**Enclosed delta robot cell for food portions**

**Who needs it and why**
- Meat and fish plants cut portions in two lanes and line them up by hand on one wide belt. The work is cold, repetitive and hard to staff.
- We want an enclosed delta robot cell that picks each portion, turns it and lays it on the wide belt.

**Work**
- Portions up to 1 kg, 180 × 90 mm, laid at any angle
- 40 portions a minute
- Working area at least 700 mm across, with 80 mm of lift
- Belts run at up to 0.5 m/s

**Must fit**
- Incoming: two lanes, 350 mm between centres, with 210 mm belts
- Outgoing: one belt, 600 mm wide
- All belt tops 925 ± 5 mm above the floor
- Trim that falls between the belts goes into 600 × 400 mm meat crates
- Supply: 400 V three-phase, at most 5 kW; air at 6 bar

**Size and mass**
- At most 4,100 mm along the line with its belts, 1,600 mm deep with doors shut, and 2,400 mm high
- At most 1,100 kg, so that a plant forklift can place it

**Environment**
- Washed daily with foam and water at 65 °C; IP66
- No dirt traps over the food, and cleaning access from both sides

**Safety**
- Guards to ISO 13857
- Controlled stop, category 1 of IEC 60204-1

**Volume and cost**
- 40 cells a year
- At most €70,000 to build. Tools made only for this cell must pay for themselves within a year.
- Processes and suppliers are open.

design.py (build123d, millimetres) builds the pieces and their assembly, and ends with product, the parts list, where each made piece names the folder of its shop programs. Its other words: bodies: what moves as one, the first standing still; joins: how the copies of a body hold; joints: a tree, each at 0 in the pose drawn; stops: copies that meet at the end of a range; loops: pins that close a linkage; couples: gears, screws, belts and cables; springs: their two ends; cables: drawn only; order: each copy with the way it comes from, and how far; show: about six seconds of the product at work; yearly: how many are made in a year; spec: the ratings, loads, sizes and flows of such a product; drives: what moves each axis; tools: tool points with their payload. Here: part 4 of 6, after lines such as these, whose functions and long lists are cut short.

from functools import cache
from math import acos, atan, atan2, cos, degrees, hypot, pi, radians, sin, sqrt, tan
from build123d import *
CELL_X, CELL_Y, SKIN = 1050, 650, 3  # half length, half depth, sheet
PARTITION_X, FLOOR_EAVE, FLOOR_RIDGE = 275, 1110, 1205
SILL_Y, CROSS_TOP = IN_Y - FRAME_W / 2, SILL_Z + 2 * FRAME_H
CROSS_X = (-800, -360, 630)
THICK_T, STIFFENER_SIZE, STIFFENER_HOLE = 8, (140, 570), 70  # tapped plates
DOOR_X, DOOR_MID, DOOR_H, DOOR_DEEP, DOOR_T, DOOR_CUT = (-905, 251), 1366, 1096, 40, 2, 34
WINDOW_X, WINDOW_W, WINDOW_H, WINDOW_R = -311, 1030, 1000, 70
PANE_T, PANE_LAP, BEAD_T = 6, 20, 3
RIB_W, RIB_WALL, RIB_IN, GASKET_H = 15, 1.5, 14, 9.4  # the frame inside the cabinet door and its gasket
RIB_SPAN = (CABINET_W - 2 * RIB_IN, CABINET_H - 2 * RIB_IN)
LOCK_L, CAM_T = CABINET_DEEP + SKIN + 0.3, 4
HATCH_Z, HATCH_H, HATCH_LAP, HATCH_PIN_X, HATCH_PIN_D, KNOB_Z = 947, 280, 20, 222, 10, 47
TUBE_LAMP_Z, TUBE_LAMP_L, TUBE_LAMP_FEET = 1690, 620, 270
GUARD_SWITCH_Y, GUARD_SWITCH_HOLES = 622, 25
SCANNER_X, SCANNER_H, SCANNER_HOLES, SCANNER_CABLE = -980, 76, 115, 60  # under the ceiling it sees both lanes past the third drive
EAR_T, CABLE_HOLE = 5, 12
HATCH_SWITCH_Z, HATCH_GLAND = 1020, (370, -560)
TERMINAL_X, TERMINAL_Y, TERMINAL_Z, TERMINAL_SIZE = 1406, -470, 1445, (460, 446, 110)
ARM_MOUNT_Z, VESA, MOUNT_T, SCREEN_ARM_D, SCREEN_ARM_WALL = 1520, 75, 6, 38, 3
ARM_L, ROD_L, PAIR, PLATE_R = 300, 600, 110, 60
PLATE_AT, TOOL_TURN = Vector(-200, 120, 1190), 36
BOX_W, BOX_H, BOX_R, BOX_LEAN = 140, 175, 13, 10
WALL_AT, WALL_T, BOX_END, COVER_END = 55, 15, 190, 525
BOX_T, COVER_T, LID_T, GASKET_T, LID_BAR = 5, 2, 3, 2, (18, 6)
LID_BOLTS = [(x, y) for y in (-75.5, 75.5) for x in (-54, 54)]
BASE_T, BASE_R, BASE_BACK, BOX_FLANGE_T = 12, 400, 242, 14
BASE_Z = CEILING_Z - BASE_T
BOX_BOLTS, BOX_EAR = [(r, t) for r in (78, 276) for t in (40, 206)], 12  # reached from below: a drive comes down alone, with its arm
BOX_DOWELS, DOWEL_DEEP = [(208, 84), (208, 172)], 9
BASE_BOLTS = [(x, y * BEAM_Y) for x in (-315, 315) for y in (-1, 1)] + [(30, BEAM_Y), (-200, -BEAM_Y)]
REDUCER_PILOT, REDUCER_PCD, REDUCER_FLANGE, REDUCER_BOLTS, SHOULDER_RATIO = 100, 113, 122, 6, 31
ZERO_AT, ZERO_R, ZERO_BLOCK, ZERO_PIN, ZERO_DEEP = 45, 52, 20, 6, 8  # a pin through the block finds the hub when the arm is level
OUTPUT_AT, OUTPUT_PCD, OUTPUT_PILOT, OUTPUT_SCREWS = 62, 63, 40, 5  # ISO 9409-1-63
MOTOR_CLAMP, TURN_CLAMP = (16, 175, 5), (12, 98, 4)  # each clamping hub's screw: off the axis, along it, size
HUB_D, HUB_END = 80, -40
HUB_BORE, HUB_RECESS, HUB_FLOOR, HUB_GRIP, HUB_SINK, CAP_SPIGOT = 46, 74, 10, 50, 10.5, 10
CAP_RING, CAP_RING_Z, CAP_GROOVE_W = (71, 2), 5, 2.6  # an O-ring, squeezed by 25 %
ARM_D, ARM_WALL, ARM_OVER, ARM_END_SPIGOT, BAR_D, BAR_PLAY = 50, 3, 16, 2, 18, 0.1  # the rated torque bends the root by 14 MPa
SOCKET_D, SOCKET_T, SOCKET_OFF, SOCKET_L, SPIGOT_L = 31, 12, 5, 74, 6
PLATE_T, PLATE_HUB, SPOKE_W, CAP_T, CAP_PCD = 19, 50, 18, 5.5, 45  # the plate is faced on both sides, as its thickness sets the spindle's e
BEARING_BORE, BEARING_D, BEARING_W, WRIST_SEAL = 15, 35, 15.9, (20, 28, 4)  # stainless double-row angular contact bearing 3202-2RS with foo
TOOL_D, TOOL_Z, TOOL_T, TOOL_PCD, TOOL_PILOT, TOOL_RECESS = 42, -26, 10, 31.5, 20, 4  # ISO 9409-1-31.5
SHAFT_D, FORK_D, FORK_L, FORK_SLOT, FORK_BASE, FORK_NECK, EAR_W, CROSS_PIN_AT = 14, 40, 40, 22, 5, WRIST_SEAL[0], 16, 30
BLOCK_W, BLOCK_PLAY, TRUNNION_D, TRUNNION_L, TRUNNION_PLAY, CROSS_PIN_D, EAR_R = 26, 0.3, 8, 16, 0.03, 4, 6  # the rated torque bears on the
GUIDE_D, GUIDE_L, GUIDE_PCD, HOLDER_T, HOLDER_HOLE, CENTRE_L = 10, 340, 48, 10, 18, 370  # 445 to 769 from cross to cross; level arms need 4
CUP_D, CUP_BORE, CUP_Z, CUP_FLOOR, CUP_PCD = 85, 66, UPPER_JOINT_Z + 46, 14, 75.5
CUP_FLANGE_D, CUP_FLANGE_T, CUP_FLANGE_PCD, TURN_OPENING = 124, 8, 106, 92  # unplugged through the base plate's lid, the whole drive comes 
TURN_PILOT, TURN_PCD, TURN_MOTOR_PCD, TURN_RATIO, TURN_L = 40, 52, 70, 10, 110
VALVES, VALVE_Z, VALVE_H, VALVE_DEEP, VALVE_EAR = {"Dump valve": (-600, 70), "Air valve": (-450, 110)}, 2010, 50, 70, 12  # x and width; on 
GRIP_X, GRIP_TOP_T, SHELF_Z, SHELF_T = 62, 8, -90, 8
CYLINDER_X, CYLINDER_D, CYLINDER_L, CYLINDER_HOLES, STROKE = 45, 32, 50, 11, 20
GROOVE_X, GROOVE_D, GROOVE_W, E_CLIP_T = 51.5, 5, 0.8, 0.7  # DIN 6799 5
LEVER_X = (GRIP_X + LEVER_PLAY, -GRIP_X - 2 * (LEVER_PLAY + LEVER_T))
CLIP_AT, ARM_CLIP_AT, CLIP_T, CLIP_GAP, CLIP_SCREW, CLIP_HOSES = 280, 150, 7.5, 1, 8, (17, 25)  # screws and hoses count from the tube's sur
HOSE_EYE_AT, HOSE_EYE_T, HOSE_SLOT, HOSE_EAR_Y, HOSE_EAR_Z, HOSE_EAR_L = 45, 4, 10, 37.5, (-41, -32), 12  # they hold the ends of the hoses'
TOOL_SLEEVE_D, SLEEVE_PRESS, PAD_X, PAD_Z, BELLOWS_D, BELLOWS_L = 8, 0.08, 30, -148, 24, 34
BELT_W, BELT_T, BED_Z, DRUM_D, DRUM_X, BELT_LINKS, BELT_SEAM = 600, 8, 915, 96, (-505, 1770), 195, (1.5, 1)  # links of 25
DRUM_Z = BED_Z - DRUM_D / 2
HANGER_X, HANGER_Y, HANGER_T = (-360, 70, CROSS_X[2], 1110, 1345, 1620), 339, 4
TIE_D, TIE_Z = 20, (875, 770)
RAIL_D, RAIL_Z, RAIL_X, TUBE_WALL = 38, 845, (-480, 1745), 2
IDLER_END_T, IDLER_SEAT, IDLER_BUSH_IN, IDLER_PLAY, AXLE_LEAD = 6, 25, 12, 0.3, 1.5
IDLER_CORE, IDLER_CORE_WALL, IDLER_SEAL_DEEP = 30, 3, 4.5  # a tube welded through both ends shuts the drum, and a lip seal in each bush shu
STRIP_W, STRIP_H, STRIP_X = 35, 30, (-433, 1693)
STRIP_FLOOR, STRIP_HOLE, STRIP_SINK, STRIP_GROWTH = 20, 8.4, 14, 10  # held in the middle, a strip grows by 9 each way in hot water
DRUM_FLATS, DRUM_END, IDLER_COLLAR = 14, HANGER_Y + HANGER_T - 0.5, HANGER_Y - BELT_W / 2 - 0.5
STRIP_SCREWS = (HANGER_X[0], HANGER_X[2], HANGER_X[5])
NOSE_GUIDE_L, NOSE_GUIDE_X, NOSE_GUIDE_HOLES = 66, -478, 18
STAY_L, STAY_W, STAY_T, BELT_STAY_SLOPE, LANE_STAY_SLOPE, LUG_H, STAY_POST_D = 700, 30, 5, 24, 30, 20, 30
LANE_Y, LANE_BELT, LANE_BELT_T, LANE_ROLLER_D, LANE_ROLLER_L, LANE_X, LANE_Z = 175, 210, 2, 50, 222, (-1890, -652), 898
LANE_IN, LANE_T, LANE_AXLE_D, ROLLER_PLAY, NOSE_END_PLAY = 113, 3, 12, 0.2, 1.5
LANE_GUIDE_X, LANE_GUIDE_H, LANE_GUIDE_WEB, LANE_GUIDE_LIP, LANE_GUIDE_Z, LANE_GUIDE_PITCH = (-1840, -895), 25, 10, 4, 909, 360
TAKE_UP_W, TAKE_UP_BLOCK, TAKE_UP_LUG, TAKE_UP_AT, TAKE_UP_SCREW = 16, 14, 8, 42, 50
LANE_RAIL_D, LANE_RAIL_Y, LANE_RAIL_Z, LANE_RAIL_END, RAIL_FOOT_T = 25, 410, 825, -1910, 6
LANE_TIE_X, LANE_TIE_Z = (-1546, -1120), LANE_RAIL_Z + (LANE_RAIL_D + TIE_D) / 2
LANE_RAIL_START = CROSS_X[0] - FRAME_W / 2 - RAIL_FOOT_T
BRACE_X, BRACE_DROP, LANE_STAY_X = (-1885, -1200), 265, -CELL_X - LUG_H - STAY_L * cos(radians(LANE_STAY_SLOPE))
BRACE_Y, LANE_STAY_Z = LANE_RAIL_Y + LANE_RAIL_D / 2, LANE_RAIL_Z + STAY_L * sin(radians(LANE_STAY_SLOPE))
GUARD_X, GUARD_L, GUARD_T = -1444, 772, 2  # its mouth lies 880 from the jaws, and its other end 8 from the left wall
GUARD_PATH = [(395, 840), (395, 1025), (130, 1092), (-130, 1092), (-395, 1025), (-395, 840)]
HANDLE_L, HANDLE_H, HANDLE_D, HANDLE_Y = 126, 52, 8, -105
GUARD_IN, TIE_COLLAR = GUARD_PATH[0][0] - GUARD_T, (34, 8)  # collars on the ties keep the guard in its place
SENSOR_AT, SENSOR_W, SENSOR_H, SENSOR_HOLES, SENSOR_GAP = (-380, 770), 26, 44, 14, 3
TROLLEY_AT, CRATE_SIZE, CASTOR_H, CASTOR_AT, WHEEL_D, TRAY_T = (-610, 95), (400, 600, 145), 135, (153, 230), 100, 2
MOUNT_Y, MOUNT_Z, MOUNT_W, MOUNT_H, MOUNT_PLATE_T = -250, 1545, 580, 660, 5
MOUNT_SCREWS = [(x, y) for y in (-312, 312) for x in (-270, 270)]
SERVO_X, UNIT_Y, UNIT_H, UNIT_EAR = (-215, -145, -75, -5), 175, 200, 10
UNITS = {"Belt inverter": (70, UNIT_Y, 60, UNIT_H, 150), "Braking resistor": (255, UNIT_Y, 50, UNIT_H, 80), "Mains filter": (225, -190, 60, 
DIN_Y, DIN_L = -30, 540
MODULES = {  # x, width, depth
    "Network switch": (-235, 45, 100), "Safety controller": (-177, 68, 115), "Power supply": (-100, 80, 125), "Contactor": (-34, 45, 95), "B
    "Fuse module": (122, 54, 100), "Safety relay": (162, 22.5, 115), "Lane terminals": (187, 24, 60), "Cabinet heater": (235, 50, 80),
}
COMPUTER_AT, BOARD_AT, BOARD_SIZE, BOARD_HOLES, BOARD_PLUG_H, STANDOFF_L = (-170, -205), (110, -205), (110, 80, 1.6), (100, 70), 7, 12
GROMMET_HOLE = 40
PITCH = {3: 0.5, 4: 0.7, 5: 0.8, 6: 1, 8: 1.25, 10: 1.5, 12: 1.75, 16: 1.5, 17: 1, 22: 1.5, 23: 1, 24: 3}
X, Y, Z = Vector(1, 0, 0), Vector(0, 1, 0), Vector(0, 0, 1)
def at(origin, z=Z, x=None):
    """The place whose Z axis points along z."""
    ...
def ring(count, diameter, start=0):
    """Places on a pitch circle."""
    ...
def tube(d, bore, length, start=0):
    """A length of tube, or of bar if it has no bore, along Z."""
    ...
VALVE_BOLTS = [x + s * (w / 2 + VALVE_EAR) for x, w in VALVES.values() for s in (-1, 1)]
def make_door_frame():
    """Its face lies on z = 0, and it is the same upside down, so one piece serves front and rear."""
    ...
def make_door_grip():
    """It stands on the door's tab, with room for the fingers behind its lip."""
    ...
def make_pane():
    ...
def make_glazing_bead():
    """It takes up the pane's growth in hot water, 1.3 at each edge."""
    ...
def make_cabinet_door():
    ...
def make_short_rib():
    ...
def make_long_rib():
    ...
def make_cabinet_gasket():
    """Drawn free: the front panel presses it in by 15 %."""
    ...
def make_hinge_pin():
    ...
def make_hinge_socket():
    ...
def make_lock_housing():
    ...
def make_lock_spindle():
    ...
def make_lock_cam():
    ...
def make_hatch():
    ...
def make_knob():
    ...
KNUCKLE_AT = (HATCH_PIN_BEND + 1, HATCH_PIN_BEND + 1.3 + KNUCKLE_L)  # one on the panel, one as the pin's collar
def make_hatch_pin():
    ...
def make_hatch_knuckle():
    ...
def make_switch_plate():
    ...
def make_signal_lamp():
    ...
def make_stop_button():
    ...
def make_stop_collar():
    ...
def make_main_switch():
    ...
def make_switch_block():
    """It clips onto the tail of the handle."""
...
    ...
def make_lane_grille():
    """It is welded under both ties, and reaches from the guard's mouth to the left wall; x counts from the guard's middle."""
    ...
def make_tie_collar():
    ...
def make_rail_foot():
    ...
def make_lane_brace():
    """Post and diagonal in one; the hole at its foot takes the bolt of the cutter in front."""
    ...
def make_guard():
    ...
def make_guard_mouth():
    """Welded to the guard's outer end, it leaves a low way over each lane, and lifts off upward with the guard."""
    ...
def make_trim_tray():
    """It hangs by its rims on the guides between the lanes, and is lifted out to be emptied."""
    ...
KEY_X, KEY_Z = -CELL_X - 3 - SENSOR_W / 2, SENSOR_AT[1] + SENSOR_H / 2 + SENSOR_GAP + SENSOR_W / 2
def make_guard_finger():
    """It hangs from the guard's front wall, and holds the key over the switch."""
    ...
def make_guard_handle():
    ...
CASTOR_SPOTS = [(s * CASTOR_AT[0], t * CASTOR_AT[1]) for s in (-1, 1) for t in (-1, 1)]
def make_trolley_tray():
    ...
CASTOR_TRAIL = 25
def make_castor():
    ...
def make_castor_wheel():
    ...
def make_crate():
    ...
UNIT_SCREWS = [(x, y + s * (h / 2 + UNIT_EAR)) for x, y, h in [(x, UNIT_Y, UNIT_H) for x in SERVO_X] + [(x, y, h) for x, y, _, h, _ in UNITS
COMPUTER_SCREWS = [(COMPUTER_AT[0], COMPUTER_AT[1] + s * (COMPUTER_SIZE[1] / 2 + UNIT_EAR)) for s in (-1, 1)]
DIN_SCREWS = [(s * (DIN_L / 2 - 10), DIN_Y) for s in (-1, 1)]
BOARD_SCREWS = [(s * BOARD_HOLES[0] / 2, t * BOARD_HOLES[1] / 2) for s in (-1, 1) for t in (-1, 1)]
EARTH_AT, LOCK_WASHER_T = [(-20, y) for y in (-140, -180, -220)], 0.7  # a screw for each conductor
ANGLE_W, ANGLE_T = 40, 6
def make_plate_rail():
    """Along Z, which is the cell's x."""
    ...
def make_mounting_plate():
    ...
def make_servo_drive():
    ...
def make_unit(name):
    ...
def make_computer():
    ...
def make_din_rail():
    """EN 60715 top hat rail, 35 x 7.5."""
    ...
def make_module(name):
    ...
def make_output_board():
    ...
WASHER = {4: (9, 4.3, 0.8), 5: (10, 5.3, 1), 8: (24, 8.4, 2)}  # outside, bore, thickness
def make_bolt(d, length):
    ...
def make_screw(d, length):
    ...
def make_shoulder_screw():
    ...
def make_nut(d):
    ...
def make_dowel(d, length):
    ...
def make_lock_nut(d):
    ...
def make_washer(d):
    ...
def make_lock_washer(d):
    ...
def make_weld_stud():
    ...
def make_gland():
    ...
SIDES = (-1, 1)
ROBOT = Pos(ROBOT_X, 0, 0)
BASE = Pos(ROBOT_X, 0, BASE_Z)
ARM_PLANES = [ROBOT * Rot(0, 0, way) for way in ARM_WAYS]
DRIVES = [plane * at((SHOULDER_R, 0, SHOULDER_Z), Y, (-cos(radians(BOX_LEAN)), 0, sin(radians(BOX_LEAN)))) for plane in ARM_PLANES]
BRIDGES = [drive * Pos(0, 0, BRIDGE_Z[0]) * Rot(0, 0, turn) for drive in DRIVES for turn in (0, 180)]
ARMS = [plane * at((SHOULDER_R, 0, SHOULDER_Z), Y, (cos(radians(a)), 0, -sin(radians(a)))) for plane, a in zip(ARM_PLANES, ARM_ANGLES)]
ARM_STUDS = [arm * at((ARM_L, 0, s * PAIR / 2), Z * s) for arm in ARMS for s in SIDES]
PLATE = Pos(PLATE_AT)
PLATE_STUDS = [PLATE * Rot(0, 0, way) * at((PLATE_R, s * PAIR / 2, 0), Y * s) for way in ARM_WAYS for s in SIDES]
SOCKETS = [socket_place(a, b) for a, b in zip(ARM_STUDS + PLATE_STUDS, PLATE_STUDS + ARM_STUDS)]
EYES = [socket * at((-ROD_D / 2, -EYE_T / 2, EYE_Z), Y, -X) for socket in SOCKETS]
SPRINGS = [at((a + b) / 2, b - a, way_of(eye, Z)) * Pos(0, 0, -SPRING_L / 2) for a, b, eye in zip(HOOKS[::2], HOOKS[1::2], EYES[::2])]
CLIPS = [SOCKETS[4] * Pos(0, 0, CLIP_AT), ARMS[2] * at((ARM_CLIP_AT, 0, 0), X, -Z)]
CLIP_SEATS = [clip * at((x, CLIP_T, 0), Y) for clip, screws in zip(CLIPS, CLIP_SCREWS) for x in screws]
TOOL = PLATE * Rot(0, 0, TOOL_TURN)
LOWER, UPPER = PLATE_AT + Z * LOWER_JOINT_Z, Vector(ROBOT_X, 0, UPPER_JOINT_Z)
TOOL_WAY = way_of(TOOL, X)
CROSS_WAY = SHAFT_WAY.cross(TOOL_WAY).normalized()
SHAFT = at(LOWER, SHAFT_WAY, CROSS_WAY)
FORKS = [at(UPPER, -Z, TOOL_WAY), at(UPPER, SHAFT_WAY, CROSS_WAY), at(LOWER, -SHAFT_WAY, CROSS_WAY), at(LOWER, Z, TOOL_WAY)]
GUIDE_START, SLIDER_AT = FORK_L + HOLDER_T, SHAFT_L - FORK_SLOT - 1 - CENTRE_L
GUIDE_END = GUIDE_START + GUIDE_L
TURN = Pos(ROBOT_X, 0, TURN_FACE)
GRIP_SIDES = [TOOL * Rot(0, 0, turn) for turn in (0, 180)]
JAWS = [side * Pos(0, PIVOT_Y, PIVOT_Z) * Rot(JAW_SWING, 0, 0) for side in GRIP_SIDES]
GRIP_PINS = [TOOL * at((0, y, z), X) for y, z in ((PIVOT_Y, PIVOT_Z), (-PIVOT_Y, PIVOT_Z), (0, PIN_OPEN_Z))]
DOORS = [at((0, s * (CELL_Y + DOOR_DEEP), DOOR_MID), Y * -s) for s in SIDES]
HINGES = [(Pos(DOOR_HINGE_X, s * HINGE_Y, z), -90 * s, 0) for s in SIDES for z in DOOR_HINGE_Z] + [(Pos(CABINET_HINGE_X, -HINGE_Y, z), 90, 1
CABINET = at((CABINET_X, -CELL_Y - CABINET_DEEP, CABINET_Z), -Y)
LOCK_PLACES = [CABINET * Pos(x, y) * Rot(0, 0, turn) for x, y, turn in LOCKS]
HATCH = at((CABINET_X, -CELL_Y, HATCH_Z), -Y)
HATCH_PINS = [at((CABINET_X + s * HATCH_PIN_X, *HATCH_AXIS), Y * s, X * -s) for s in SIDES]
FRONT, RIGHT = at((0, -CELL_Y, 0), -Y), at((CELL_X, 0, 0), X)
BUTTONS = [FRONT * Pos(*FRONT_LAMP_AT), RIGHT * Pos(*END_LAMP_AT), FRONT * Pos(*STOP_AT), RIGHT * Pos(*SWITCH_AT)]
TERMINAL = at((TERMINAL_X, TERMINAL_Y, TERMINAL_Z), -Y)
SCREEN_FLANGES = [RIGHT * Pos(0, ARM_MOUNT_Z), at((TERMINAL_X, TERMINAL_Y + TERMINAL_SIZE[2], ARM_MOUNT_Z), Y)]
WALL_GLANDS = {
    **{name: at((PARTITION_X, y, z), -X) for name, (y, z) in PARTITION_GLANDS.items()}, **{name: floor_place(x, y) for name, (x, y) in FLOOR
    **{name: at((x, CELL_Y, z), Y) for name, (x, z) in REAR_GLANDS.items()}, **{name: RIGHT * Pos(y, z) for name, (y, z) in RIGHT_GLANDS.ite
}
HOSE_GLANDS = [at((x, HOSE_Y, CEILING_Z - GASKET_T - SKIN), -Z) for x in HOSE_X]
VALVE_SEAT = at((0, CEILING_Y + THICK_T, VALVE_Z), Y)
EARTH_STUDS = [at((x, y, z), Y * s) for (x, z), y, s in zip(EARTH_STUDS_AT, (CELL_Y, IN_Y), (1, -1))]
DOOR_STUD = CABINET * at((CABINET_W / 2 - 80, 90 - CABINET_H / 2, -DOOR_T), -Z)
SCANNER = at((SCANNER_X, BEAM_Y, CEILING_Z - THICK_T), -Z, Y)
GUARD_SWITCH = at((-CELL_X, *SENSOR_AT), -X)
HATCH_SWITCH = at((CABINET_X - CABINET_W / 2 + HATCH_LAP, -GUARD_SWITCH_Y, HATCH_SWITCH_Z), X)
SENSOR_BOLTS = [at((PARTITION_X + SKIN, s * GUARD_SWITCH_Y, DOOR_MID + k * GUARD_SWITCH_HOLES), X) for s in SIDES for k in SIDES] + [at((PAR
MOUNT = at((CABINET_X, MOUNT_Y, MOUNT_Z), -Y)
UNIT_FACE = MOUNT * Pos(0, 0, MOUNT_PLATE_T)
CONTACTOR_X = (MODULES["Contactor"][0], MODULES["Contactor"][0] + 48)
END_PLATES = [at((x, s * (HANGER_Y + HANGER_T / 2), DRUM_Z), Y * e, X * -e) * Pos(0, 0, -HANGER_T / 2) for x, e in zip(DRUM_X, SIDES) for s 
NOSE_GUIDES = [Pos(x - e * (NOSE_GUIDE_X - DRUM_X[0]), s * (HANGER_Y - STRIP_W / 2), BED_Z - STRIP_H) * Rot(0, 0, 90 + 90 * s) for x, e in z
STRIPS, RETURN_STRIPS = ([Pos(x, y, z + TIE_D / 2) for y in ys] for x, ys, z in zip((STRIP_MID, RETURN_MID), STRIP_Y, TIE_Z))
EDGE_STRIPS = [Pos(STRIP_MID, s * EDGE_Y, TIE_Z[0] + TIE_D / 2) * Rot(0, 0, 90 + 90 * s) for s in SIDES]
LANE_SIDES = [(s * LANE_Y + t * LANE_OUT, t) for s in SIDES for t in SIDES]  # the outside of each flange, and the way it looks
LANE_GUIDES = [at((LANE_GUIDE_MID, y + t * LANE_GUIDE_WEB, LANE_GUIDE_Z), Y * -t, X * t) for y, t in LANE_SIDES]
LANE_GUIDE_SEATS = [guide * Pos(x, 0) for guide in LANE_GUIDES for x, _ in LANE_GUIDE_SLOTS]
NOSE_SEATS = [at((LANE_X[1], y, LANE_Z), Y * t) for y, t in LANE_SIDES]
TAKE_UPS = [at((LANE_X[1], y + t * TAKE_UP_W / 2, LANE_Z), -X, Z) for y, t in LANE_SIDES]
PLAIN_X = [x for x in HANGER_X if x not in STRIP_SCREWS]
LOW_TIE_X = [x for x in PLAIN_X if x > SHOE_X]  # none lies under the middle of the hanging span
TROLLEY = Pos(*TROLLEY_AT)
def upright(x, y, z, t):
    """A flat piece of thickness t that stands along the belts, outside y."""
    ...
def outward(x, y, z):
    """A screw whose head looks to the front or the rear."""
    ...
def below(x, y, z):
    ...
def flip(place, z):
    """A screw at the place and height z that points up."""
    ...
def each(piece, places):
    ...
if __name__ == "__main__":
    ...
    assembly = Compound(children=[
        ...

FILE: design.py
        *each(make_door_frame(), DOORS),  # Door frame
        *each(make_door_grip(), [door * Pos(WINDOW_X + WINDOW_W / 2, 0) for door in DOORS]),  # Door grip
        *each(make_glazing_bead(), [door * Pos(WINDOW_X, 0, DOOR_T) for door in DOORS]),  # Glazing bead
        *each(make_pane(), [door * Pos(WINDOW_X, 0, DOOR_T + BEAD_T) for door in DOORS]),  # Pane
        *each(make_door_key(), [door * Pos(WINDOW_X + WINDOW_W / 2 - 22, 0, DOOR_T + BEAD_T + PANE_T) for door in DOORS]),  # Door key
        *each(make_door_switch(), [at((PARTITION_X, s * GUARD_SWITCH_Y, DOOR_MID), -X) for s in SIDES] + [HATCH_SWITCH]),  # Door switch
        HATCH_SWITCH * Pos(0, 0, -MOUNT_T) * make_hatch_bracket(),  # Hatch bracket-1
        *each(make_bolt(6, 16), [flip(HATCH_SWITCH * Pos(0, s * GUARD_SWITCH_HOLES), -MOUNT_T) for s in SIDES]),  # Bracket bolt
        at((HATCH_SWITCH.position.X + 24, -CELL_Y, HATCH_SWITCH_Z), Y) * make_hatch_key(),  # Hatch key-1
        *each(make_hinge_pin(), [place * Rot(0, 0, turn) for place, turn, _ in HINGES]),  # Hinge pin
        *each(make_hinge_socket(), [place * Rot(0, 0, turn) for place, _, turn in HINGES]),  # Hinge socket
        CABINET * Rot(180, 0, 0) * make_cabinet_door(),  # Cabinet door-1
        *each(make_short_rib(), [CABINET * at((0, s * RIB_SPAN[1] / 2, -DOOR_T - RIB_W / 2), X, Y * s) for s in SIDES]),  # Short rib
        *each(make_long_rib(), [CABINET * at((s * RIB_SPAN[0] / 2, 0, -DOOR_T - RIB_W / 2), Y, X * s) for s in SIDES]),  # Long rib
        CABINET * Pos(0, 0, -DOOR_T - RIB_W - GASKET_H) * make_cabinet_gasket(),  # Cabinet gasket-1
        *each(make_lock_housing(), LOCK_PLACES),  # Lock housing
        *each(make_lock_spindle(), LOCK_PLACES),  # Lock spindle
        *each(make_lock_cam(), [lock * Pos(0, 0, -LOCK_L - CAM_T) for lock in LOCK_PLACES]),  # Lock cam
        *each(make_bolt(6, 10), [flip(lock, -LOCK_L - CAM_T) for lock in LOCK_PLACES]),  # Cam bolt
        *each(make_nut(22), [flip(lock, -DOOR_T) for lock in LOCK_PLACES] + [flip(button, -SKIN) for button in BUTTONS]),  # Panel nut
        HATCH * make_hatch(),  # Hatch-1
        HATCH * Pos(0, KNOB_Z, SKIN) * make_knob(),  # Knob-1
        *each(make_hatch_pin(), HATCH_PINS),  # Hatch pin
        *each(make_hatch_knuckle(), [pin * at((x, 0, 0), X) for x in KNUCKLE_AT for pin in HATCH_PINS]),  # Hatch knuckle
        *each(make_signal_lamp(), BUTTONS[:2]),  # Signal lamp
        BUTTONS[2] * make_stop_collar(),  # Stop collar-1
        BUTTONS[2] * Pos(0, 0, 3) * make_stop_button(),  # Stop button-1
        RIGHT * make_switch_plate(),  # Switch plate-1
        BUTTONS[3] * Pos(0, 0, SKIN) * make_main_switch(),  # Main switch-1
        BUTTONS[3] * Pos(0, 0, SKIN) * make_switch_block(),  # Switch block-1
        at((PARTITION_X, 0, TUBE_LAMP_Z), -X) * make_tube_lamp(),  # Tube lamp-1
        SCANNER * make_scanner(),  # Scanner-1
        SCANNER * Pos(0, 0, -THICK_T) * make_scanner_plate(),  # Scanner plate-1
        GUARD_SWITCH * make_guard_switch(),  # Guard switch-1
        *each(make_bolt(6, 12), SENSOR_BOLTS + [SCANNER * Pos(s * SCANNER_HOLES, 0, EAR_T) for s in SIDES] + [flip(GUARD_SWITCH * Pos(0, s * SENSOR_HOLES), -SKIN) for s in SIDES]),  # Sensor bolt
        TERMINAL * make_terminal(),  # Terminal-1
        TERMINAL * Pos(0, DISPLAY_UP, -3) * make_display(),  # Display-1
        TERMINAL * Pos(0, DISPLAY_UP, -3 - DISPLAY_BED) * make_display_bed(),  # Display bed-1
        TERMINAL * chin_place(RESET_IN[0] - TERMINAL_SIZE[0] / 2, RESET_IN[1]) * make_reset_button(),  # Reset button-1
        TERMINAL * Pos(0, DISPLAY_UP) * Pos(*POWER_AT) * make_power_button(),  # Power button-1
        TERMINAL * at((SERVICE_PORT, -TERMINAL_SIZE[1] / 2, -PORT_BACK), -Y) * make_port_cap(),  # Port cap-1
        Pos(CELL_X + MOUNT_T, 0, ARM_MOUNT_Z) * make_screen_arm(),  # Screen arm-1
        *each(make_screen_flange(), SCREEN_FLANGES),  # Screen flange
        *each(make_bolt(6, 16), [flange * Pos(x, y, MOUNT_T) for flange in SCREEN_FLANGES for x, y in VESA_HOLES]),  # Flange bolt
        SCREEN_FLANGES[0] * Pos(0, 0, -SKIN - THICK_T) * make_wall_stiffener(),  # Wall stiffener-1
        flip(HATCH * Pos(0, KNOB_Z), 0) * make_nut(6),  # Nut M6-1
        *each(make_gland(), WALL_GLANDS.values()),  # Gland
        *each(make_nut(16), [flip(gland, -SKIN) for gland in (*WALL_GLANDS.values(), *HOSE_GLANDS)]),  # Gland nut
        *each(make_bolt(6, 20), EARTH_STUDS),  # Earth stud
        DOOR_STUD * make_weld_stud(),  # Door earth stud-1
        *each(make_lock_washer(6), [flip(stud, -SKIN) for stud in EARTH_STUDS] + [DOOR_STUD * Pos(0, 0, 1)]),  # Toothed washer M6
        *each(make_nut(6), [flip(stud, -SKIN - LOCK_WASHER_T) for stud in EARTH_STUDS] + [DOOR_STUD * Pos(0, 0, 1 + LOCK_WASHER_T)]),  # Earth nut
        *each(make_gland(), HOSE_GLANDS),  # Hose gland
        BASE * make_base_plate(),  # Base plate-1
        *each(make_bolt(12, 30), [BASE * below(x, y, 0) for x, y in BASE_BOLTS]),  # Base bolt
        VALVE_SEAT * Pos(0, 0, -THICK_T) * make_valve_plate(),  # Valve plate-1
        VALVE_SEAT * Pos(VALVES["Dump valve"][0], 0) * make_valve("Dump valve"),  # Dump valve-1
        VALVE_SEAT * Pos(VALVES["Air valve"][0], 0) * make_valve("Air valve"),  # Air valve-1
        *each(make_bolt(6, 12), [VALVE_SEAT * Pos(x, 0, EAR_T) for x in VALVE_BOLTS]),  # Valve bolt
        *each(make_housing_wall(), [drive * Pos(0, 0, WALL_AT) for drive in DRIVES]),  # Housing wall
        *each(make_housing_front(), [drive * Pos(0, 0, WALL_AT) for drive in DRIVES]),  # Housing front
        *each(make_housing_rear(), [drive * Pos(0, 0, WALL_AT) for drive in DRIVES]),  # Housing rear
        *each(make_housing_back(), [drive * Pos(0, 0, BOX_END - BOX_T) for drive in DRIVES]),  # Housing back
        *each(make_housing_corner(), [drive * Pos(0, 0, BOX_END - BOX_T) for drive in DRIVES]),  # Housing corner
        *each(make_zero_block(), [drive * Rot(0, 0, 270 - BOX_LEAN) * at((ZERO_R, 0, ZERO_AT), X) for drive in DRIVES]),  # Zero block
        *each(make_housing_flange(), [plane * Pos(0, 0, BASE_Z - BOX_FLANGE_T) for plane in ARM_PLANES]),  # Housing flange
        *each(make_bolt(8, 25), [BASE * below(p.X, p.Y, -BOX_FLANGE_T) for p in base_spots(BOX_BOLTS)]),  # Housing bolt
        *each(make_dowel(8, 16), [BASE * Pos(p.X, p.Y, -DOWEL_DEEP) for p in base_spots(BOX_DOWELS)]),  # Housing dowel
        *each(make_cover_half(), [drive * Pos(0, 0, BOX_END) * Rot(0, 0, turn) for drive in DRIVES for turn in (0, 180)]),  # Cover half
        *each(make_lid_bar(), [drive * Pos(0, 0, COVER_END - LID_BAR[1]) * Rot(0, 0, turn) for drive in DRIVES for turn in (0, 180)]),  # Lid bar
        *each(make_lid_gasket(), [drive * Pos(0, 0, COVER_END) for drive in DRIVES]),  # Lid gasket
        *each(make_lid(), [drive * Pos(0, 0, COVER_END + GASKET_T) for drive in DRIVES]),  # Lid
        *each(make_bolt(6, 12), [drive * Pos(x, y, COVER_END + GASKET_T + LID_T) for drive in DRIVES for x, y in LID_BOLTS]),  # Lid bolt
        *each(make_reducer_housing(), DRIVES),  # Reducer housing
        *each(make_reducer_output(), ARMS),  # Reducer output
        *each(make_reducer_input(), DRIVES),  # Reducer input
        *each(make_screw(5, 16), [drive * clamp_place(MOTOR_CLAMP) for drive in DRIVES]),  # Clamp screw
        *each(make_bolt(6, 25), [flip(drive * p, WALL_AT) for drive in DRIVES for p in REDUCER_PLACES]),  # Reducer bolt
        *each(make_shoulder_seal(), [drive * Pos(0, 0, WALL_AT + 0.5) for drive in DRIVES]),  # Shoulder seal
        *each(make_shoulder_stator(), [drive * Pos(0, 0, BOX_END) for drive in DRIVES]),  # Shoulder stator
        *each(make_shoulder_rotor(), [drive * Pos(0, 0, BOX_END) for drive in DRIVES]),  # Shoulder rotor
        *each(make_shoulder_brake(), [drive * Pos(0, 0, BOX_END + MOTOR_L) for drive in DRIVES]),  # Shoulder brake
        *each(make_shoulder_encoder(), [drive * Pos(0, 0, BOX_END + MOTOR_L + BRAKE_L) for drive in DRIVES]),  # Shoulder encoder
        *each(make_plug(23, MOTOR_SOCKET_L), [drive * Pos(x, y, MOTOR_END) for drive in DRIVES for x, y in MOTOR_SOCKETS]),  # Motor plug
        *each(make_screw(8, 25), [drive * p * Pos(0, 0, BOX_END + 10) for drive in DRIVES for p in MOTOR_PLACES]),  # Motor screw
        *each(make_heat_bridge(), BRIDGES),  # Heat bridge
        *each(make_gap_filler(), BRIDGES),  # Gap filler
        *each(make_arm_hub(), ARMS),  # Arm hub
        *each(make_dowel(6, 16), [arm * OUTPUT_PLACES[0] * Pos(0, 0, OUTPUT_AT - 7) for arm in ARMS]),  # Hub dowel
        *each(make_screw(6, 60), [flip(arm * p, OUTPUT_AT - HUB_GRIP) for arm in ARMS for p in OUTPUT_PLACES[1:]]),  # Hub screw
        *each(make_hub_cap(), [arm * Pos(0, 0, HUB_END) for arm in ARMS]),  # Hub cap
        *each(make_cap_ring(), [arm * Pos(0, 0, HUB_END + CAP_RING_Z) for arm in ARMS]),  # Cap ring
        *each(make_arm_tube(), [arm * at((0, 0, 0), X) for arm in ARMS]),  # Arm tube
        *each(make_arm_end(), [arm * at((ARM_L + ARM_OVER, 0, 0), X) for arm in ARMS]),  # Arm end
        *each(make_cross_bar(), [arm * Pos(ARM_L) for arm in ARMS]),  # Cross bar
        *each(make_ball_stud(), ARM_STUDS + PLATE_STUDS),  # Ball stud
        *each(make_socket(), SOCKETS),  # Socket
        *each(make_liner(), [socket * at((-SOCKET_OFF, 0, 0), X) for socket in SOCKETS]),  # Liner
        *each(make_spring_eye(), EYES),  # Spring eye
        *each(make_rod_tube(), [socket * Pos(0, 0, SOCKET_L) for socket in SOCKETS[:6]]),  # Rod tube
        *each(make_spring(), SPRINGS),  # Spring
        *each(make_hose_clip(), [CLIPS[0] * Rot(turn, 0, 0) for turn in (0, 180)]),  # Hose clip
        *each(make_arm_clip(), [CLIPS[1] * Rot(turn, 0, 0) for turn in (0, 180)]),  # Arm clip
        *each(make_screw(4, 20), CLIP_SEATS),  # Clip screw
        *each(make_lock_nut(4), [flip(seat, -2 * CLIP_T) for seat in CLIP_SEATS]),  # Clip nut
        SOCKETS[10] * Pos(0, 0, HOSE_EYE_AT) * make_hose_eye(),  # Hose eye-1
        SOCKETS[10] * Pos(0, 0, HOSE_EYE_AT) * make_hose_grommet(),  # Hose grommet-1
        PLATE * make_moving_plate(),  # Moving plate-1
        PLATE * Pos(0, 0, -BEARING_W / 2) * make_bearing_outer(),  # Bearing outer-1
        PLATE * Pos(0, 0, -BEARING_W / 2) * make_bearing_inner(),  # Bearing inner-1
        PLATE * Pos(0, 0, PLATE_T / 2) * make_bearing_cap(),  # Bearing cap-1
        flip(PLATE, -PLATE_T / 2) * make_lower_cap(),  # Lower cap-1
        *each(make_wrist_seal(), [PLATE * at((0, 0, s * (PLATE_T / 2 + CAP_T - 0.5)), Z * -s) for s in (1, -1)]),  # Wrist seal
        *each(make_screw(4, 30), [PLATE * p * Pos(0, 0, PLATE_T / 2 + CAP_T) for p in ring(3, CAP_PCD)]),  # Cap screw
        TOOL * make_spindle(),  # Spindle-1
        *each(make_fork(), FORKS),  # Fork
        *each(make_joint_block(), [at(centre, TOOL_WAY.cross(CROSS_WAY), TOOL_WAY) for centre in (UPPER, LOWER)]),  # Joint block
        *each(make_dowel(TRUNNION_D, TRUNNION_L), [fork * at((s * (FORK_D / 2 - TRUNNION_L), 0, 0), X * s) for fork in FORKS for s in SIDES]),  # Trunnion
        *each(make_dowel(CROSS_PIN_D, FORK_NECK), [fork * at((-FORK_NECK / 2, 0, -CROSS_PIN_AT), X) for fork in FORKS]),  # Cross pin
        SHAFT * make_holder_stub(),  # Holder stub-1
        *each(make_end_holder(), [SHAFT * Pos(0, 0, z) for z in (FORK_L, GUIDE_END)]),  # End holder
        *each(make_guide_rod(), [SHAFT * p * Pos(0, 0, GUIDE_START + GUIDE_L / 2) for p in GUIDE_PLACES]),  # Guide rod
        *each(make_screw(6, 20), [flip(SHAFT * p, FORK_L) for p in GUIDE_PLACES] + [SHAFT * p * Pos(0, 0, GUIDE_END + HOLDER_T) for p in GUIDE_PLACES]),  # Guide screw
        SHAFT * Pos(0, 0, SLIDER_AT) * make_slider(),  # Slider-1
        *each(make_guide_bush(), [SHAFT * p * Pos(0, 0, SLIDER_AT) for p in GUIDE_PLACES]),  # Guide bush
        SHAFT * Pos(0, 0, GUIDE_END) * make_centre_bush(),  # Centre bush-1
        *each(make_circlip(GUIDE_D), [SHAFT * p * Pos(0, 0, SLIDER_AT) for p in GUIDE_PLACES]),  # Guide circlip
        SHAFT * Pos(0, 0, GUIDE_END) * make_circlip(SHAFT_D),  # Centre circlip-1
        SHAFT * Pos(0, 0, SLIDER_AT) * make_centre_rod(),  # Centre rod-1
        ROBOT * Pos(0, 0, CUP_Z) * make_rotation_cup(),  # Rotation cup-1
        BASE * Pos(0, 0, -CUP_FLANGE_T) * make_cup_flange(),  # Cup flange-1
        *each(make_screw(5, 16), [BASE * p for p in ring(4, CUP_PCD)]),  # Cup flange screw
        *each(make_bolt(6, 16), [flip(BASE * p, -CUP_FLANGE_T) for p in ring(4, CUP_FLANGE_PCD)]),  # Cup bolt
        *each(make_screw(5, 20), [flip(ROBOT * p, CUP_Z) for p in ring(4, TURN_PCD, 45)]),  # Cup screw
        ROBOT * Pos(0, 0, CUP_Z + 1) * make_rotation_seal(),  # Rotation seal-1
        TURN * make_rotation_reducer(),  # Rotation reducer-1
        TURN * Rot(0, 0, TOOL_TURN) * make_rotation_output(),  # Rotation output-1
        TURN * make_rotation_input(),  # Rotation input-1
        TURN * clamp_place(TURN_CLAMP) * make_screw(4, 12),  # Rotation clamp screw-1
        TURN * Pos(0, 0, TURN_L) * make_rotation_stator(),  # Rotation stator-1
        TURN * Pos(0, 0, TURN_L) * make_rotation_rotor(),  # Rotation rotor-1

        TURN * Pos(0, 0, TURN_L + TURN_MOTOR_L) * make_rotation_encoder(),  # Rotation encoder-1
        *each(make_plug(17, TURN_SOCKET_L), [TURN * Pos(0, 0, TURN_L) * socket for socket in TURN_SOCKETS]),  # Rotation plug
        *each(make_screw(5, 16), [TURN * p * Pos(0, 0, TURN_L + 7) for p in ring(4, TURN_MOTOR_PCD, 45)]),  # Rotation screw
        TOOL * make_gripper_body(),  # Gripper body-1
        *each(make_tool_sleeve(), [TOOL * p * Pos(0, 0, TOOL_Z - GRIP_TOP_T) for p in ring(4, TOOL_PCD, 45)]),  # Tool sleeve
        *each(make_pad(), [side * Pos(PAD_X, 0, PAD_Z) for side in GRIP_SIDES]),  # Pad
        *each(make_lock_nut(4), [side * Pos(PAD_X, 0, PAD_Z + PAD_SEAT) for side in GRIP_SIDES]),  # Pad nut
        TOOL * Pos(TOOL_PCD / 2, 0, TOOL_Z - 4.5) * make_dowel(5, 12),  # Tool dowel-1
        *each(make_washer(5), [flip(TOOL * p, TOOL_Z - GRIP_TOP_T) for p in ring(4, TOOL_PCD, 45)]),  # Tool washer
        *each(make_screw(5, 16), [flip(TOOL * p, TOOL_Z - GRIP_TOP_T - WASHER[5][2]) for p in ring(4, TOOL_PCD, 45)]),  # Tool screw
        *each(make_cylinder(), [side * Pos(CYLINDER_X, 0, SHELF_Z) for side in GRIP_SIDES]),  # Cylinder
        *each(make_piston(), [side * Pos(CYLINDER_X, 0, SHELF_Z) for side in GRIP_SIDES]),  # Piston
        *each(make_washer(4), [TOOL * below(x, y, SHELF_Z - SHELF_T) for x, y in CYLINDER_SCREWS]),  # Cylinder washer
        *each(make_screw(4, 16), [TOOL * below(x, y, SHELF_Z - SHELF_T - WASHER[4][2]) for x, y in CYLINDER_SCREWS]),  # Cylinder screw
        *each(make_gripper_pin(), GRIP_PINS),  # Gripper pin
        *each(make_e_clip(), [pin * Pos(0, 0, s * GROOVE_X - E_CLIP_T / 2) for pin in GRIP_PINS for s in SIDES]),  # Pin clip
        *each(make_jaw(), JAWS),  # Jaw
        *each(make_jaw_lever(), [jaw * at((x, 0, 0), X) for jaw in JAWS for x in LEVER_X]),  # Jaw lever
        *each(make_conveyor_rail(), [at((RAIL_X[0], s * (HANGER_Y - RAIL_D / 2), RAIL_Z), X) for s in SIDES]),  # Conveyor rail
        *each(make_rail_cap(), [at((x, s * (HANGER_Y - RAIL_D / 2), RAIL_Z), X * e) for s in SIDES for x, e in zip(RAIL_X, SIDES)]),  # Rail cap
        *each(make_hanger(), [upright(x, s * HANGER_Y, 0, HANGER_T) for s in SIDES for x in HANGER_X]),  # Hanger
        *each(make_upper_tie(), [at((x, 0, TIE_Z[0]), -Y) for x in STRIP_SCREWS]),  # Upper tie
        *each(make_lower_tie(), [at((x, 0, TIE_Z[1]), -Y) for x in RETURN_SCREWS]),  # Lower tie
        *each(make_tie(), [at((x, 0, z), -Y) for z, places in zip(TIE_Z, (PLAIN_X, [HANGER_X[0], *LOW_TIE_X])) for x in places]),  # Tie
        *each(make_strip(), STRIPS),  # Strip
        *each(make_edge_strip(), EDGE_STRIPS),  # Edge strip
        *each(make_return_strip(), RETURN_STRIPS),  # Return strip
        *each(make_shoulder_screw(), [strip * Pos(x, 0, STRIP_FLOOR) for strips, slots in ((STRIPS + EDGE_STRIPS, STRIP_SLOTS), (RETURN_STRIPS, RETURN_SLOTS)) for strip in strips for x, _ in slots]),  # Strip screw
        *each(make_end_plate(), END_PLATES[:2]),  # End plate
        *each(make_drive_plate(), END_PLATES[2:]),  # Drive plate
        *each(make_washer(8), [outward(DRUM_X[1], s * STAY_Y, DRUM_Z) for s in SIDES]),  # Axle washer
        *each(make_nose_guide(), NOSE_GUIDES),  # Nose guide
        *each(make_bolt(5, 16), [guide * at((s * NOSE_GUIDE_HOLES, -STRIP_W / 2 - HANGER_T, 8), -Y) for guide in NOSE_GUIDES for s in SIDES]),  # Guide bolt
        at((DRUM_X[0], 0, DRUM_Z), Y) * make_idler_tube(),  # Idler tube-1
        *each(make_idler_end(), [outward(DRUM_X[0], s * (BELT_W / 2 - IDLER_END_T), DRUM_Z) for s in SIDES]),  # Idler end
        *each(make_idler_bush(), [outward(DRUM_X[0], s * BELT_W / 2, DRUM_Z) for s in SIDES]),  # Idler bush
        *each(make_wrist_seal(), [at((DRUM_X[0], s * (BELT_W / 2 + IDLER_COLLAR - IDLER_SEAL_DEEP + WRIST_SEAL[2]), DRUM_Z), Y * -s) for s in SIDES]),  # Idler seal
        at((DRUM_X[0], 0, DRUM_Z), Y) * make_idler_core(),  # Idler core-1
        at((DRUM_X[0], 0, DRUM_Z), Y) * make_idler_axle(),  # Idler axle-1
        at((DRUM_X[1], 0, DRUM_Z), Y) * make_drum_stator(),  # Drum stator-1
        at((DRUM_X[1], 0, DRUM_Z), Y) * make_drum_shell(),  # Drum shell-1
        Pos(sum(DRUM_X) / 2, 0, DRUM_Z) * make_wide_belt(),  # Wide belt-1
        *each(make_bolt(8, 20), [outward(x, s * (STAY_Y + t), z) for s in SIDES for x, z, t in [(DRUM_X[0], DRUM_Z, 0), (DRUM_X[1], DRUM_Z, WASHER[8][2])] + [(x, TIE_Z[1], 0) for x in LOW_TIE_X]]),  # Tie bolt
        *each(make_bolt(8, 20), [outward(x, s * (STAY_Y + STAY_T), TIE_Z[1]) for s in SIDES for x in STRIP_SCREWS]),  # Conveyor bolt
        *each(make_lug(), [upright(x, s * STAY_Y, CROSS_TOP, STAY_T) for x in CROSS_X[1:] for s in SIDES] + [upright(-CELL_X, BRACE_Y + STAY_T, LANE_STAY_Z, STAY_T) * Rot(0, 0, 90)]),  # Lug
        *each(make_stay(), [upright(STAY_FOOT[0], s * STAY_Y, STAY_FOOT[1], STAY_T) * Rot(0, 0, BELT_STAY_SLOPE) for s in SIDES] + [upright(LANE_STAY_X, BRACE_Y, LANE_RAIL_Z, STAY_T) * Rot(0, 0, LANE_STAY_SLOPE)]),  # Stay
        *each(make_stay_post(), [at((STAY_FOOT[0], s * (STAY_Y + STAY_T), STAY_FOOT[1]), Y * -s) for s in SIDES]),  # Stay post
        *each(make_bolt(8, 20), [at((STAY_FOOT[0], s * STAY_Y, STAY_FOOT[1]), Y * -s) for s in SIDES] + [outward(LANE_STAY_X, BRACE_Y + STAY_T, LANE_RAIL_Z), outward(-CELL_X - LUG_H, BRACE_Y + 2 * STAY_T, LANE_STAY_Z)]),  # Stay bolt
        at((-CELL_X - LUG_H, BRACE_Y, LANE_STAY_Z), -Y) * make_nut(8),  # Nut M8
        *each(make_lane_rail(), [at((0, s * LANE_RAIL_Y, LANE_RAIL_Z), X) for s in SIDES]),  # Lane rail
        *each(make_lane_tie(), [at((x, 0, LANE_TIE_Z), Y) for x in LANE_TIE_X]),  # Lane tie
        Pos(GUARD_X, 0, LANE_TIE_Z - TIE_D / 2 - SKIN) * make_lane_grille(),  # Lane grille-1
        *each(make_tie_collar(), [at((x, s * (GUARD_IN - 0.5), LANE_TIE_Z), Y * -s) for x in LANE_TIE_X for s in SIDES]),  # Tie collar
        *each(make_rail_foot(), [at((LANE_RAIL_START, s * LANE_RAIL_Y, 0), X) for s in SIDES]),  # Rail foot
        *each(make_bolt(8, 20), [at((LANE_RAIL_START + RAIL_FOOT_T, s * LANE_RAIL_Y, LANE_RAIL_Z), X) for s in SIDES]),  # Rail bolt
        *each(make_lane_brace(), [upright(0, s * BRACE_Y, 0, STAY_T) for s in SIDES]),  # Lane brace
        *each(make_bolt(8, 20), [outward(x, s * (BRACE_Y + STAY_T), LANE_RAIL_Z) for s in SIDES for x in BRACE_X]),  # Brace bolt
        *each(make_lane_bed(), [Pos(0, s * LANE_Y) for s in SIDES]),  # Lane bed
        *each(make_lane_roller(), [at((LANE_X[1], s * LANE_Y, LANE_Z), Y) for s in SIDES]),  # Lane roller
        *each(make_lane_axle(), [at((LANE_X[1], s * LANE_Y, LANE_Z), Y) for s in SIDES]),  # Lane axle
        *each(make_take_up_block(), NOSE_SEATS),  # Take-up block
        *each(make_bolt(6, 30), [seat * Pos(0, 0, TAKE_UP_BLOCK) for seat in NOSE_SEATS]),  # Axle bolt
        *each(make_take_up_lug(), [place * Pos(0, 0, TAKE_UP_AT - TAKE_UP_LUG) for place in TAKE_UPS]),  # Take-up lug
        *each(make_bolt(6, TAKE_UP_SCREW), [place * Pos(0, 0, TAKE_UP_W / 2 + TAKE_UP_SCREW) for place in TAKE_UPS]),  # Take-up screw
        *each(make_nut(6), [place * Pos(0, 0, TAKE_UP_AT) for place in TAKE_UPS]),  # Take-up nut
        *each(make_lane_guide(), LANE_GUIDES),  # Lane guide
        *each(make_bolt(5, 20), [flip(seat, 0) for seat in LANE_GUIDE_SEATS]),  # Lane guide bolt
        *each(make_lock_nut(5), [seat * Pos(0, 0, LANE_GUIDE_WEB + LANE_T) for seat in LANE_GUIDE_SEATS]),  # Lane guide nut
        *each(make_roller_stator(), [at((LANE_X[0], s * LANE_Y, LANE_Z), Y) for s in SIDES]),  # Roller stator
        *each(make_roller_shell(), [at((LANE_X[0], s * LANE_Y, LANE_Z), Y) for s in SIDES]),  # Roller shell
        *each(make_nut(12), [at((LANE_X[0], y, LANE_Z), Y * t) for y, t in LANE_SIDES]),  # Nut M12
        *each(make_lane_belt(), [Pos(sum(LANE_X) / 2, s * LANE_Y, LANE_Z) for s in SIDES]),  # Lane belt
        Location() * make_trim_tray(),  # Trim tray-1
        Pos(GUARD_X) * make_guard(),  # Guard-1
        at((GUARD_X - GUARD_L / 2 - GUARD_T, 0, 0), X) * make_guard_mouth(),  # Guard mouth-1
        at((GUARD_X, HANDLE_Y, GUARD_PATH[2][1]), -Y) * make_guard_handle(),  # Guard handle-1
        upright(KEY_X, SKIN - GUARD_IN, KEY_Z, SKIN) * make_guard_finger(),  # Guard finger-1
        at((KEY_X, SKIN - GUARD_IN, KEY_Z), Y) * make_guard_key(),  # Guard key-1
        TROLLEY * Pos(0, 0, CASTOR_H) * make_trolley_tray(),  # Trolley tray-1
        *each(make_castor(), [TROLLEY * Pos(x, y) for x, y in CASTOR_SPOTS]),  # Castor
        *each(make_castor_wheel(), [TROLLEY * at((x, y - CASTOR_TRAIL, WHEEL_D / 2), X) for x, y in CASTOR_SPOTS]),  # Castor wheel
        *each(make_bolt(8, 16), [TROLLEY * Pos(x, y, CASTOR_H + TRAY_T) for x, y in CASTOR_SPOTS]),  # Castor bolt
        *each(make_crate(), [TROLLEY * Pos(0, 0, CASTOR_H + TRAY_T + k * CRATE_SIZE[2]) for k in range(2)]),  # Crate
        *each(make_plate_rail(), [at((0, MOUNT_Y, MOUNT_Z + y - ANGLE_W / 2), X) for _, y in MOUNT_SCREWS[::2]]),  # Plate rail
        MOUNT * make_mounting_plate(),  # Mounting plate-1
        *each(make_screw(6, 12), [UNIT_FACE * Pos(x, y) for x, y in MOUNT_SCREWS]),  # Plate screw
        *each(make_servo_drive(), [UNIT_FACE * Pos(x, UNIT_Y) for x in SERVO_X]),  # Servo drive
        UNIT_FACE * Pos(*UNITS["Belt inverter"][:2]) * make_unit("Belt inverter"),  # Belt inverter-1
        UNIT_FACE * Pos(*UNITS["Braking resistor"][:2]) * make_unit("Braking resistor"),  # Braking resistor-1
        UNIT_FACE * Pos(*UNITS["Mains filter"][:2]) * make_unit("Mains filter"),  # Mains filter-1
        UNIT_FACE * Pos(*COMPUTER_AT) * make_computer(),  # Computer-1
        UNIT_FACE * Pos(0, DIN_Y) * make_din_rail(),  # DIN rail-1
        *each(make_screw(5, 8), [UNIT_FACE * Pos(x, y, 2) for x, y in UNIT_SCREWS + COMPUTER_SCREWS] + [UNIT_FACE * Pos(x, y, 1) for x, y in DIN_SCREWS] + [UNIT_FACE * Pos(x, y, LOCK_WASHER_T) for x, y in EARTH_AT]),  # Unit screw
        *each(make_lock_washer(5), [UNIT_FACE * Pos(x, y) for x, y in EARTH_AT]),  # Toothed washer M5
        UNIT_FACE * Pos(MODULES["Network switch"][0], DIN_Y) * make_module("Network switch"),  # Network switch-1
        UNIT_FACE * Pos(MODULES["Safety controller"][0], DIN_Y) * make_module("Safety controller"),  # Safety controller-1
        UNIT_FACE * Pos(MODULES["Power supply"][0], DIN_Y) * make_module("Power supply"),  # Power supply-1
        *each(make_module("Contactor"), [UNIT_FACE * Pos(x, DIN_Y) for x in CONTACTOR_X]),  # Contactor
        UNIT_FACE * Pos(MODULES["Breaker"][0], DIN_Y) * make_module("Breaker"),  # Breaker-1
        UNIT_FACE * Pos(MODULES["Fuse module"][0], DIN_Y) * make_module("Fuse module"),  # Fuse module-1
        UNIT_FACE * Pos(MODULES["Safety relay"][0], DIN_Y) * make_module("Safety relay"),  # Safety relay-1
        UNIT_FACE * Pos(MODULES["Lane terminals"][0], DIN_Y) * make_module("Lane terminals"),  # Lane terminals-1
        UNIT_FACE * Pos(MODULES["Cabinet heater"][0], DIN_Y) * make_module("Cabinet heater"),  # Cabinet heater-1
        *each(tube(4.2, 3, STANDOFF_L), [MOUNT * Pos(*BOARD_AT) * Pos(x, y) for x, y in BOARD_SCREWS]),  # Standoff
        MOUNT * Pos(*BOARD_AT, STANDOFF_L) * make_output_board(),  # Output board-1
        *each(make_screw(3, 6), [MOUNT * Pos(*BOARD_AT) * Pos(x, y, STANDOFF_L + BOARD_SIZE[2]) for x, y in BOARD_SCREWS]),  # Board screw
    ])


# The product

STEEL, BLASTED, POLISHED = "stainless steel 304", "matt stainless steel", "polished stainless steel"
ACETAL = "acetal (POM)"


def made(names, material=STEEL, finish=BLASTED, **more):
    return {name: {"folder": name.lower().replace(" ", "_").replace("-", "_"), "material": material, "finish": finish, **more} for name in names.split(", ")}


def standard(**sizes):
    return {name.replace("_", " "): {"bought": size, "material": STEEL, "finish": "stainless steel"} for name, size in sizes.items()}


def bought(what, grams, finish="stainless steel", material=STEEL, threads=()):
    return {"bought": what, "grams": grams, "finish": finish, "material": material, **({"threads": list(threads)} if threads else {})}


def thread(d, start, end, male=False, x=0, y=0):
    return {"male": male, "d": d, "pitch": PITCH[d], "from": [x, y, start], "to": [x, y, end]}


def threads(d, start, end, places):
    return [thread(d, start, end, False, *(tuple(p.position)[:2] if isinstance(p, Location) else p)) for p in places]


def clamp_thread(clamp):
    x, z, d = clamp
    return {"male": False, "d": d, "pitch": PITCH[d], "from": [x, -0.75, z], "to": [x, -3.5 * d, z]}


def c(piece, *numbers):
    """Copies by number; one range stands for a run of them."""
    return [f"{piece}-{n}" for k in numbers for n in (k if isinstance(k, range) else [k])]


def first(piece, count):
    return c(piece, range(1, count + 1))


def share(piece, k, count):
    """The copies of the k-th set, where each set has count of them."""
    return c(piece, range((k - 1) * count + 1, k * count + 1))


def one(names, k=1):
    return [f"{name}-{k}" for name in names.split(", ")]


def joined(how, a, b):
    """Joins pair by pair, or each copy to a single one."""
    a, b = ([v] if isinstance(v, str) else v for v in (a, b))
    return [[p, q, how] for p, q in zip(a * (len(b) if len(a) == 1 else 1), b * (len(a) if len(b) == 1 else 1))]


SERVO = "servo motor 400 V 1.2 kW 4000 rpm with 24 V brake and multi-turn encoder"
REDUCER = f"planetary reducer {SHOULDER_RATIO}:1 with flange output and clamping hub"
TURN_SERVO = "servo motor 400 V 400 W 3000 rpm with multi-turn encoder"
TURN_REDUCER = f"planetary reducer {TURN_RATIO}:1 with clamping hub"
DRUM, ROLLER = "stainless drum motor 400 V 180 W with encoder and toothed shell, 0.6 m/s", "stainless motor roller 24 V 50 W with driver and encoder, 0.6 m/s"
CYLINDER = f"double-acting stainless air cylinder 16 x {STROKE} with rod eye"
LOCK, CASTOR, TERMINAL_NAME = "hygienic quarter-turn lock with friction seal", "swivel castor 100", "touch terminal 15 inch 24 V 30 W IP69K with wired reset button"
HINGE = "weld-on lift-off hinge 16 x 70"
WRIST_BEARING = f"stainless double-row angular contact ball bearing 3202-2RS, {BEARING_BORE} x {BEARING_D} x {BEARING_W}"

pieces = {
    **made("Front panel, Rear panel, Left wall, Right wall, Partition, Cabinet floor, Roof, Hood, Hood web, Middle gusset, Side gusset, Roof beam, Roof pad, Sill, Cross tube"),
    **made("Sill boss, Sleeve, Tube cap, Leg cap, Wall stiffener, Scanner plate, Hatch bracket, Roof tie, Ceiling, Ceiling frame, Ceiling lid, Hose lid, Rear frame, Rear cover, Valve plate, Door grip"),
    **made("Grille, Chute grille, End grille, Chute, Chute cheek, Chute baffle"),
    **made("Leg tube, Leg extension, Foot plate, Leg collar, Door frame, Cabinet door, Short rib, Long rib, Hatch, Hatch pin, Hatch knuckle, Switch plate, Screen arm, Screen flange"),
    **made("Base plate, Housing wall, Housing front, Housing rear, Housing back, Housing flange, Cover half, Lid bar, Lid, Rotation cup, Cup flange, Housing corner, Zero block"),
    **made("Arm hub, Arm tube, Arm end, Cross bar, Ball stud, Socket, Spring eye, Rod tube, Spring, Bearing cap, Lower cap, Hose eye, Spindle, Fork", finish=POLISHED),
    **made("Holder stub, End holder, Guide rod, Slider, Centre rod, Jaw, Jaw lever", finish=POLISHED),
    **made("Gripper pin", "stainless steel 420", POLISHED),  # hardened, so that the levers don't gall on it
    **made("Conveyor rail, Rail cap, Hanger, Upper tie, Lower tie, Tie, End plate, Drive plate, Idler tube, Idler end, Idler core, Idler axle, Lug, Stay, Stay post"),
    **made("Lane rail, Lane tie, Lane grille, Rail foot, Lane brace, Lane bed, Lane axle, Trim tray, Guard, Guard mouth, Guard handle, Guard finger, Tie collar, Take-up block, Take-up lug, Trolley tray, Plate rail"),
    **made("Moving plate", "titanium grade 2", "titanium"),
    **made("Heat bridge", "aluminium 6061-T6", "aluminium"),
    **made("Hub cap, Liner, Joint block, Guide bush, Centre bush, Idler bush, Lane roller", ACETAL, "white plastic"),
    **made("Strip, Edge strip, Return strip, Nose guide, Lane guide", "HDPE", "white plastic"),
    **made("Gripper body", "PA12", "#c9d8ee plastic"),  # all prints are smoothed, and sealed with a food-grade coat
    **made("Hose clip, Arm clip", "PA12", "grey plastic"),
    **made("Pane", "PC", "clear"),
    **made("Lid gasket, Ceiling gasket", "silicone", "blue rubber"),
    **made("Rear gasket", "foam", "blue rubber"),
    **made("Mounting plate", "galvanised steel DX51D", "zinc steel"),
    **made("Output board", "FR4", "green plastic"),
    **standard(Cross_tube_screw="ISO4762 M8x90", Blanking_bolt="ISO4017 M8x16", Leg_bolt="ISO4017 M10x40", Cam_bolt="ISO4017 M6x10", Sensor_bolt="ISO4017 M6x12", Flange_bolt="ISO4017 M6x16"),
    **standard(Base_bolt="ISO4017 M12x30", Valve_bolt="ISO4017 M6x12", Housing_bolt="ISO4017 M8x25", Lid_bolt="ISO4017 M6x12", Reducer_bolt="ISO4017 M6x25", Motor_screw="ISO4762 M8x25"),
    **standard(Hub_screw="ISO4762 M6x60", Clip_screw="ISO4762 M4x20", Cap_screw="ISO4762 M4x30", Guide_screw="ISO4762 M6x20", Cup_screw="ISO4762 M5x20", Rotation_screw="ISO4762 M5x16"),
    **standard(Clamp_screw="ISO4762 M5x16", Rotation_clamp_screw="ISO4762 M4x12", Cup_flange_screw="ISO4762 M5x16", Cup_bolt="ISO4017 M6x16", Bracket_bolt="ISO4017 M6x16", Earth_stud="ISO4017 M6x20", Earth_nut="ISO4032 M6"),
    **standard(Cover_bolt="ISO4017 M6x16", Grille_bolt="ISO4017 M8x12", Tool_screw="ISO4762 M5x16", Cylinder_screw="ISO4762 M4x16", Guide_bolt="ISO4017 M5x16", Tie_bolt="ISO4017 M8x20"),
    **standard(Conveyor_bolt="ISO4017 M8x20", Stay_bolt="ISO4017 M8x20", Rail_bolt="ISO4017 M8x20", Brace_bolt="ISO4017 M8x20", Axle_bolt="ISO4017 M6x30", Castor_bolt="ISO4017 M8x16"),
    **standard(Plate_screw="ISO4762 M6x12", Unit_screw="ISO4762 M5x8", Board_screw="ISO4762 M3x6", Standoff="STANDOFF M3x12", Gland="GLAND M16", Hose_gland="GLAND M16"),
    **standard(Clip_nut="ISO10511 M4", Nut_M6="ISO4032 M6", Nut_M8="ISO4032 M8", Leg_nut="ISO4032 M10", Foot_nut="ISO4032 M24", Nut_M12="ISO4032 M12"),
    **standard(Housing_dowel="ISO2338 8x16", Hub_dowel="ISO2338 6x16", Tool_dowel="ISO2338 5x12", Tool_washer="ISO7089 M5", Cylinder_washer="ISO7089 M4"),
    **standard(Pad_nut="ISO10511 M4", Lane_guide_bolt="ISO4017 M5x20", Lane_guide_nut="ISO7040 M5"),
    **standard(**{"Take-up screw": f"ISO4017 M6x{TAKE_UP_SCREW}", "Take-up nut": "ISO4032 M6"}),
    "Cap ring": {"bought": "ORING 71x2", "material": "rubber FKM", "finish": "blue rubber"},
    "Pin clip": {"bought": "DIN6799 5", "material": "stainless spring steel 301", "finish": "stainless steel", "flexible": True},
    **{f"Toothed washer M{d}": bought(f"toothed lock washer DIN 6798 A {d}.4", 0.4) for d in (5, 6)},
    **{name: {**bought(f"circlip DIN 471 {size}", 1, material="stainless spring steel 301"), "flexible": True} for name, size in (("Guide circlip", "14 x 1"), ("Centre circlip", "18 x 1.2"))},
    "Trunnion": bought(f"grooved pin ISO 8745 {TRUNNION_D} x {TRUNNION_L}, its grooved half in the fork", 6),
    "Cross pin": bought(f"coiled spring pin ISO 8750 {CROSS_PIN_D} x {FORK_NECK}", 1.5),
    "Bearing outer": bought(WRIST_BEARING, 48, material="stainless steel 440C"),
    "Bearing inner": bought(WRIST_BEARING, 18, material="stainless steel 440C"),
    "Tool sleeve": bought(f"compression limiter M5, {TOOL_SLEEVE_D} x {GRIP_TOP_T}", 1.7),
    "Pad": bought(f"silicone bellows {BELLOWS_D} with M4 stud", 8, "blue rubber", "silicone", [thread(4, 0, PAD_STUD, True)]),
    **{name: bought("shaft seal 20 x 28 x 4 FKM", 2, "blue rubber", "rubber FKM") for name in ("Wrist seal", "Idler seal")},
    "Cover spacer": bought("spacer ring 10 x 6.4 x 4", 1.5),
    "Gap filler": bought("two-part silicone thermal gap filler, 3 W/m K", 230, "grey rubber", "silicone"),
    "Grommet": bought(f"open grommet for a {GROMMET_HOLE} hole", 8, "black rubber", "rubber EPDM"),
    "Hose grommet": bought(f"oval grommet for a slot {HOSE_SLOT} wide", 1, "blue rubber", "silicone"),
    "Motor plug": bought("keyed servo plug M23", 70, "nickel", "brass C360", [thread(23, 2, MOTOR_SOCKET_L)]),
    "Rotation plug": bought("keyed servo plug M17", 40, "nickel", "brass C360", [thread(17, 2, TURN_SOCKET_L)]),
    "Axle washer": bought("washer ISO 7093 M8", 6),
    "Strip screw": bought("shoulder screw ISO 7379 8 x 20, M6", 15, threads=[thread(6, -STRIP_FLOOR, -STRIP_FLOOR - 11, True)]),
    "Panel nut": bought("lock nut M22x1.5", 8, threads=[thread(22, 0, 5)]),
    "Door earth stud": bought("weld stud M6 x 12", 3, threads=[thread(6, 1, 12, True)]),
    "Gland nut": bought("lock nut M16x1.5", 5, threads=[thread(16, 0, 4)]),
    "Levelling foot": bought("hygienic levelling foot 190 with M24 stem", 2600, POLISHED, threads=[thread(24, 36, 130, True)]),
    "Hinge pin": bought(HINGE, 75),
    "Hinge socket": bought(HINGE, 55),
    "Cabinet gasket": bought("door gasket, hollow silicone profile 9 x 9.4, joined to a frame", 150, "dark grey rubber", "silicone"),
    "Lock housing": bought(LOCK, 55, POLISHED, threads=[thread(22, 0, -20, True)]),
    "Lock spindle": bought(LOCK, 35, threads=[thread(6, -LOCK_L - CAM_T, 11 - LOCK_L - CAM_T)]),
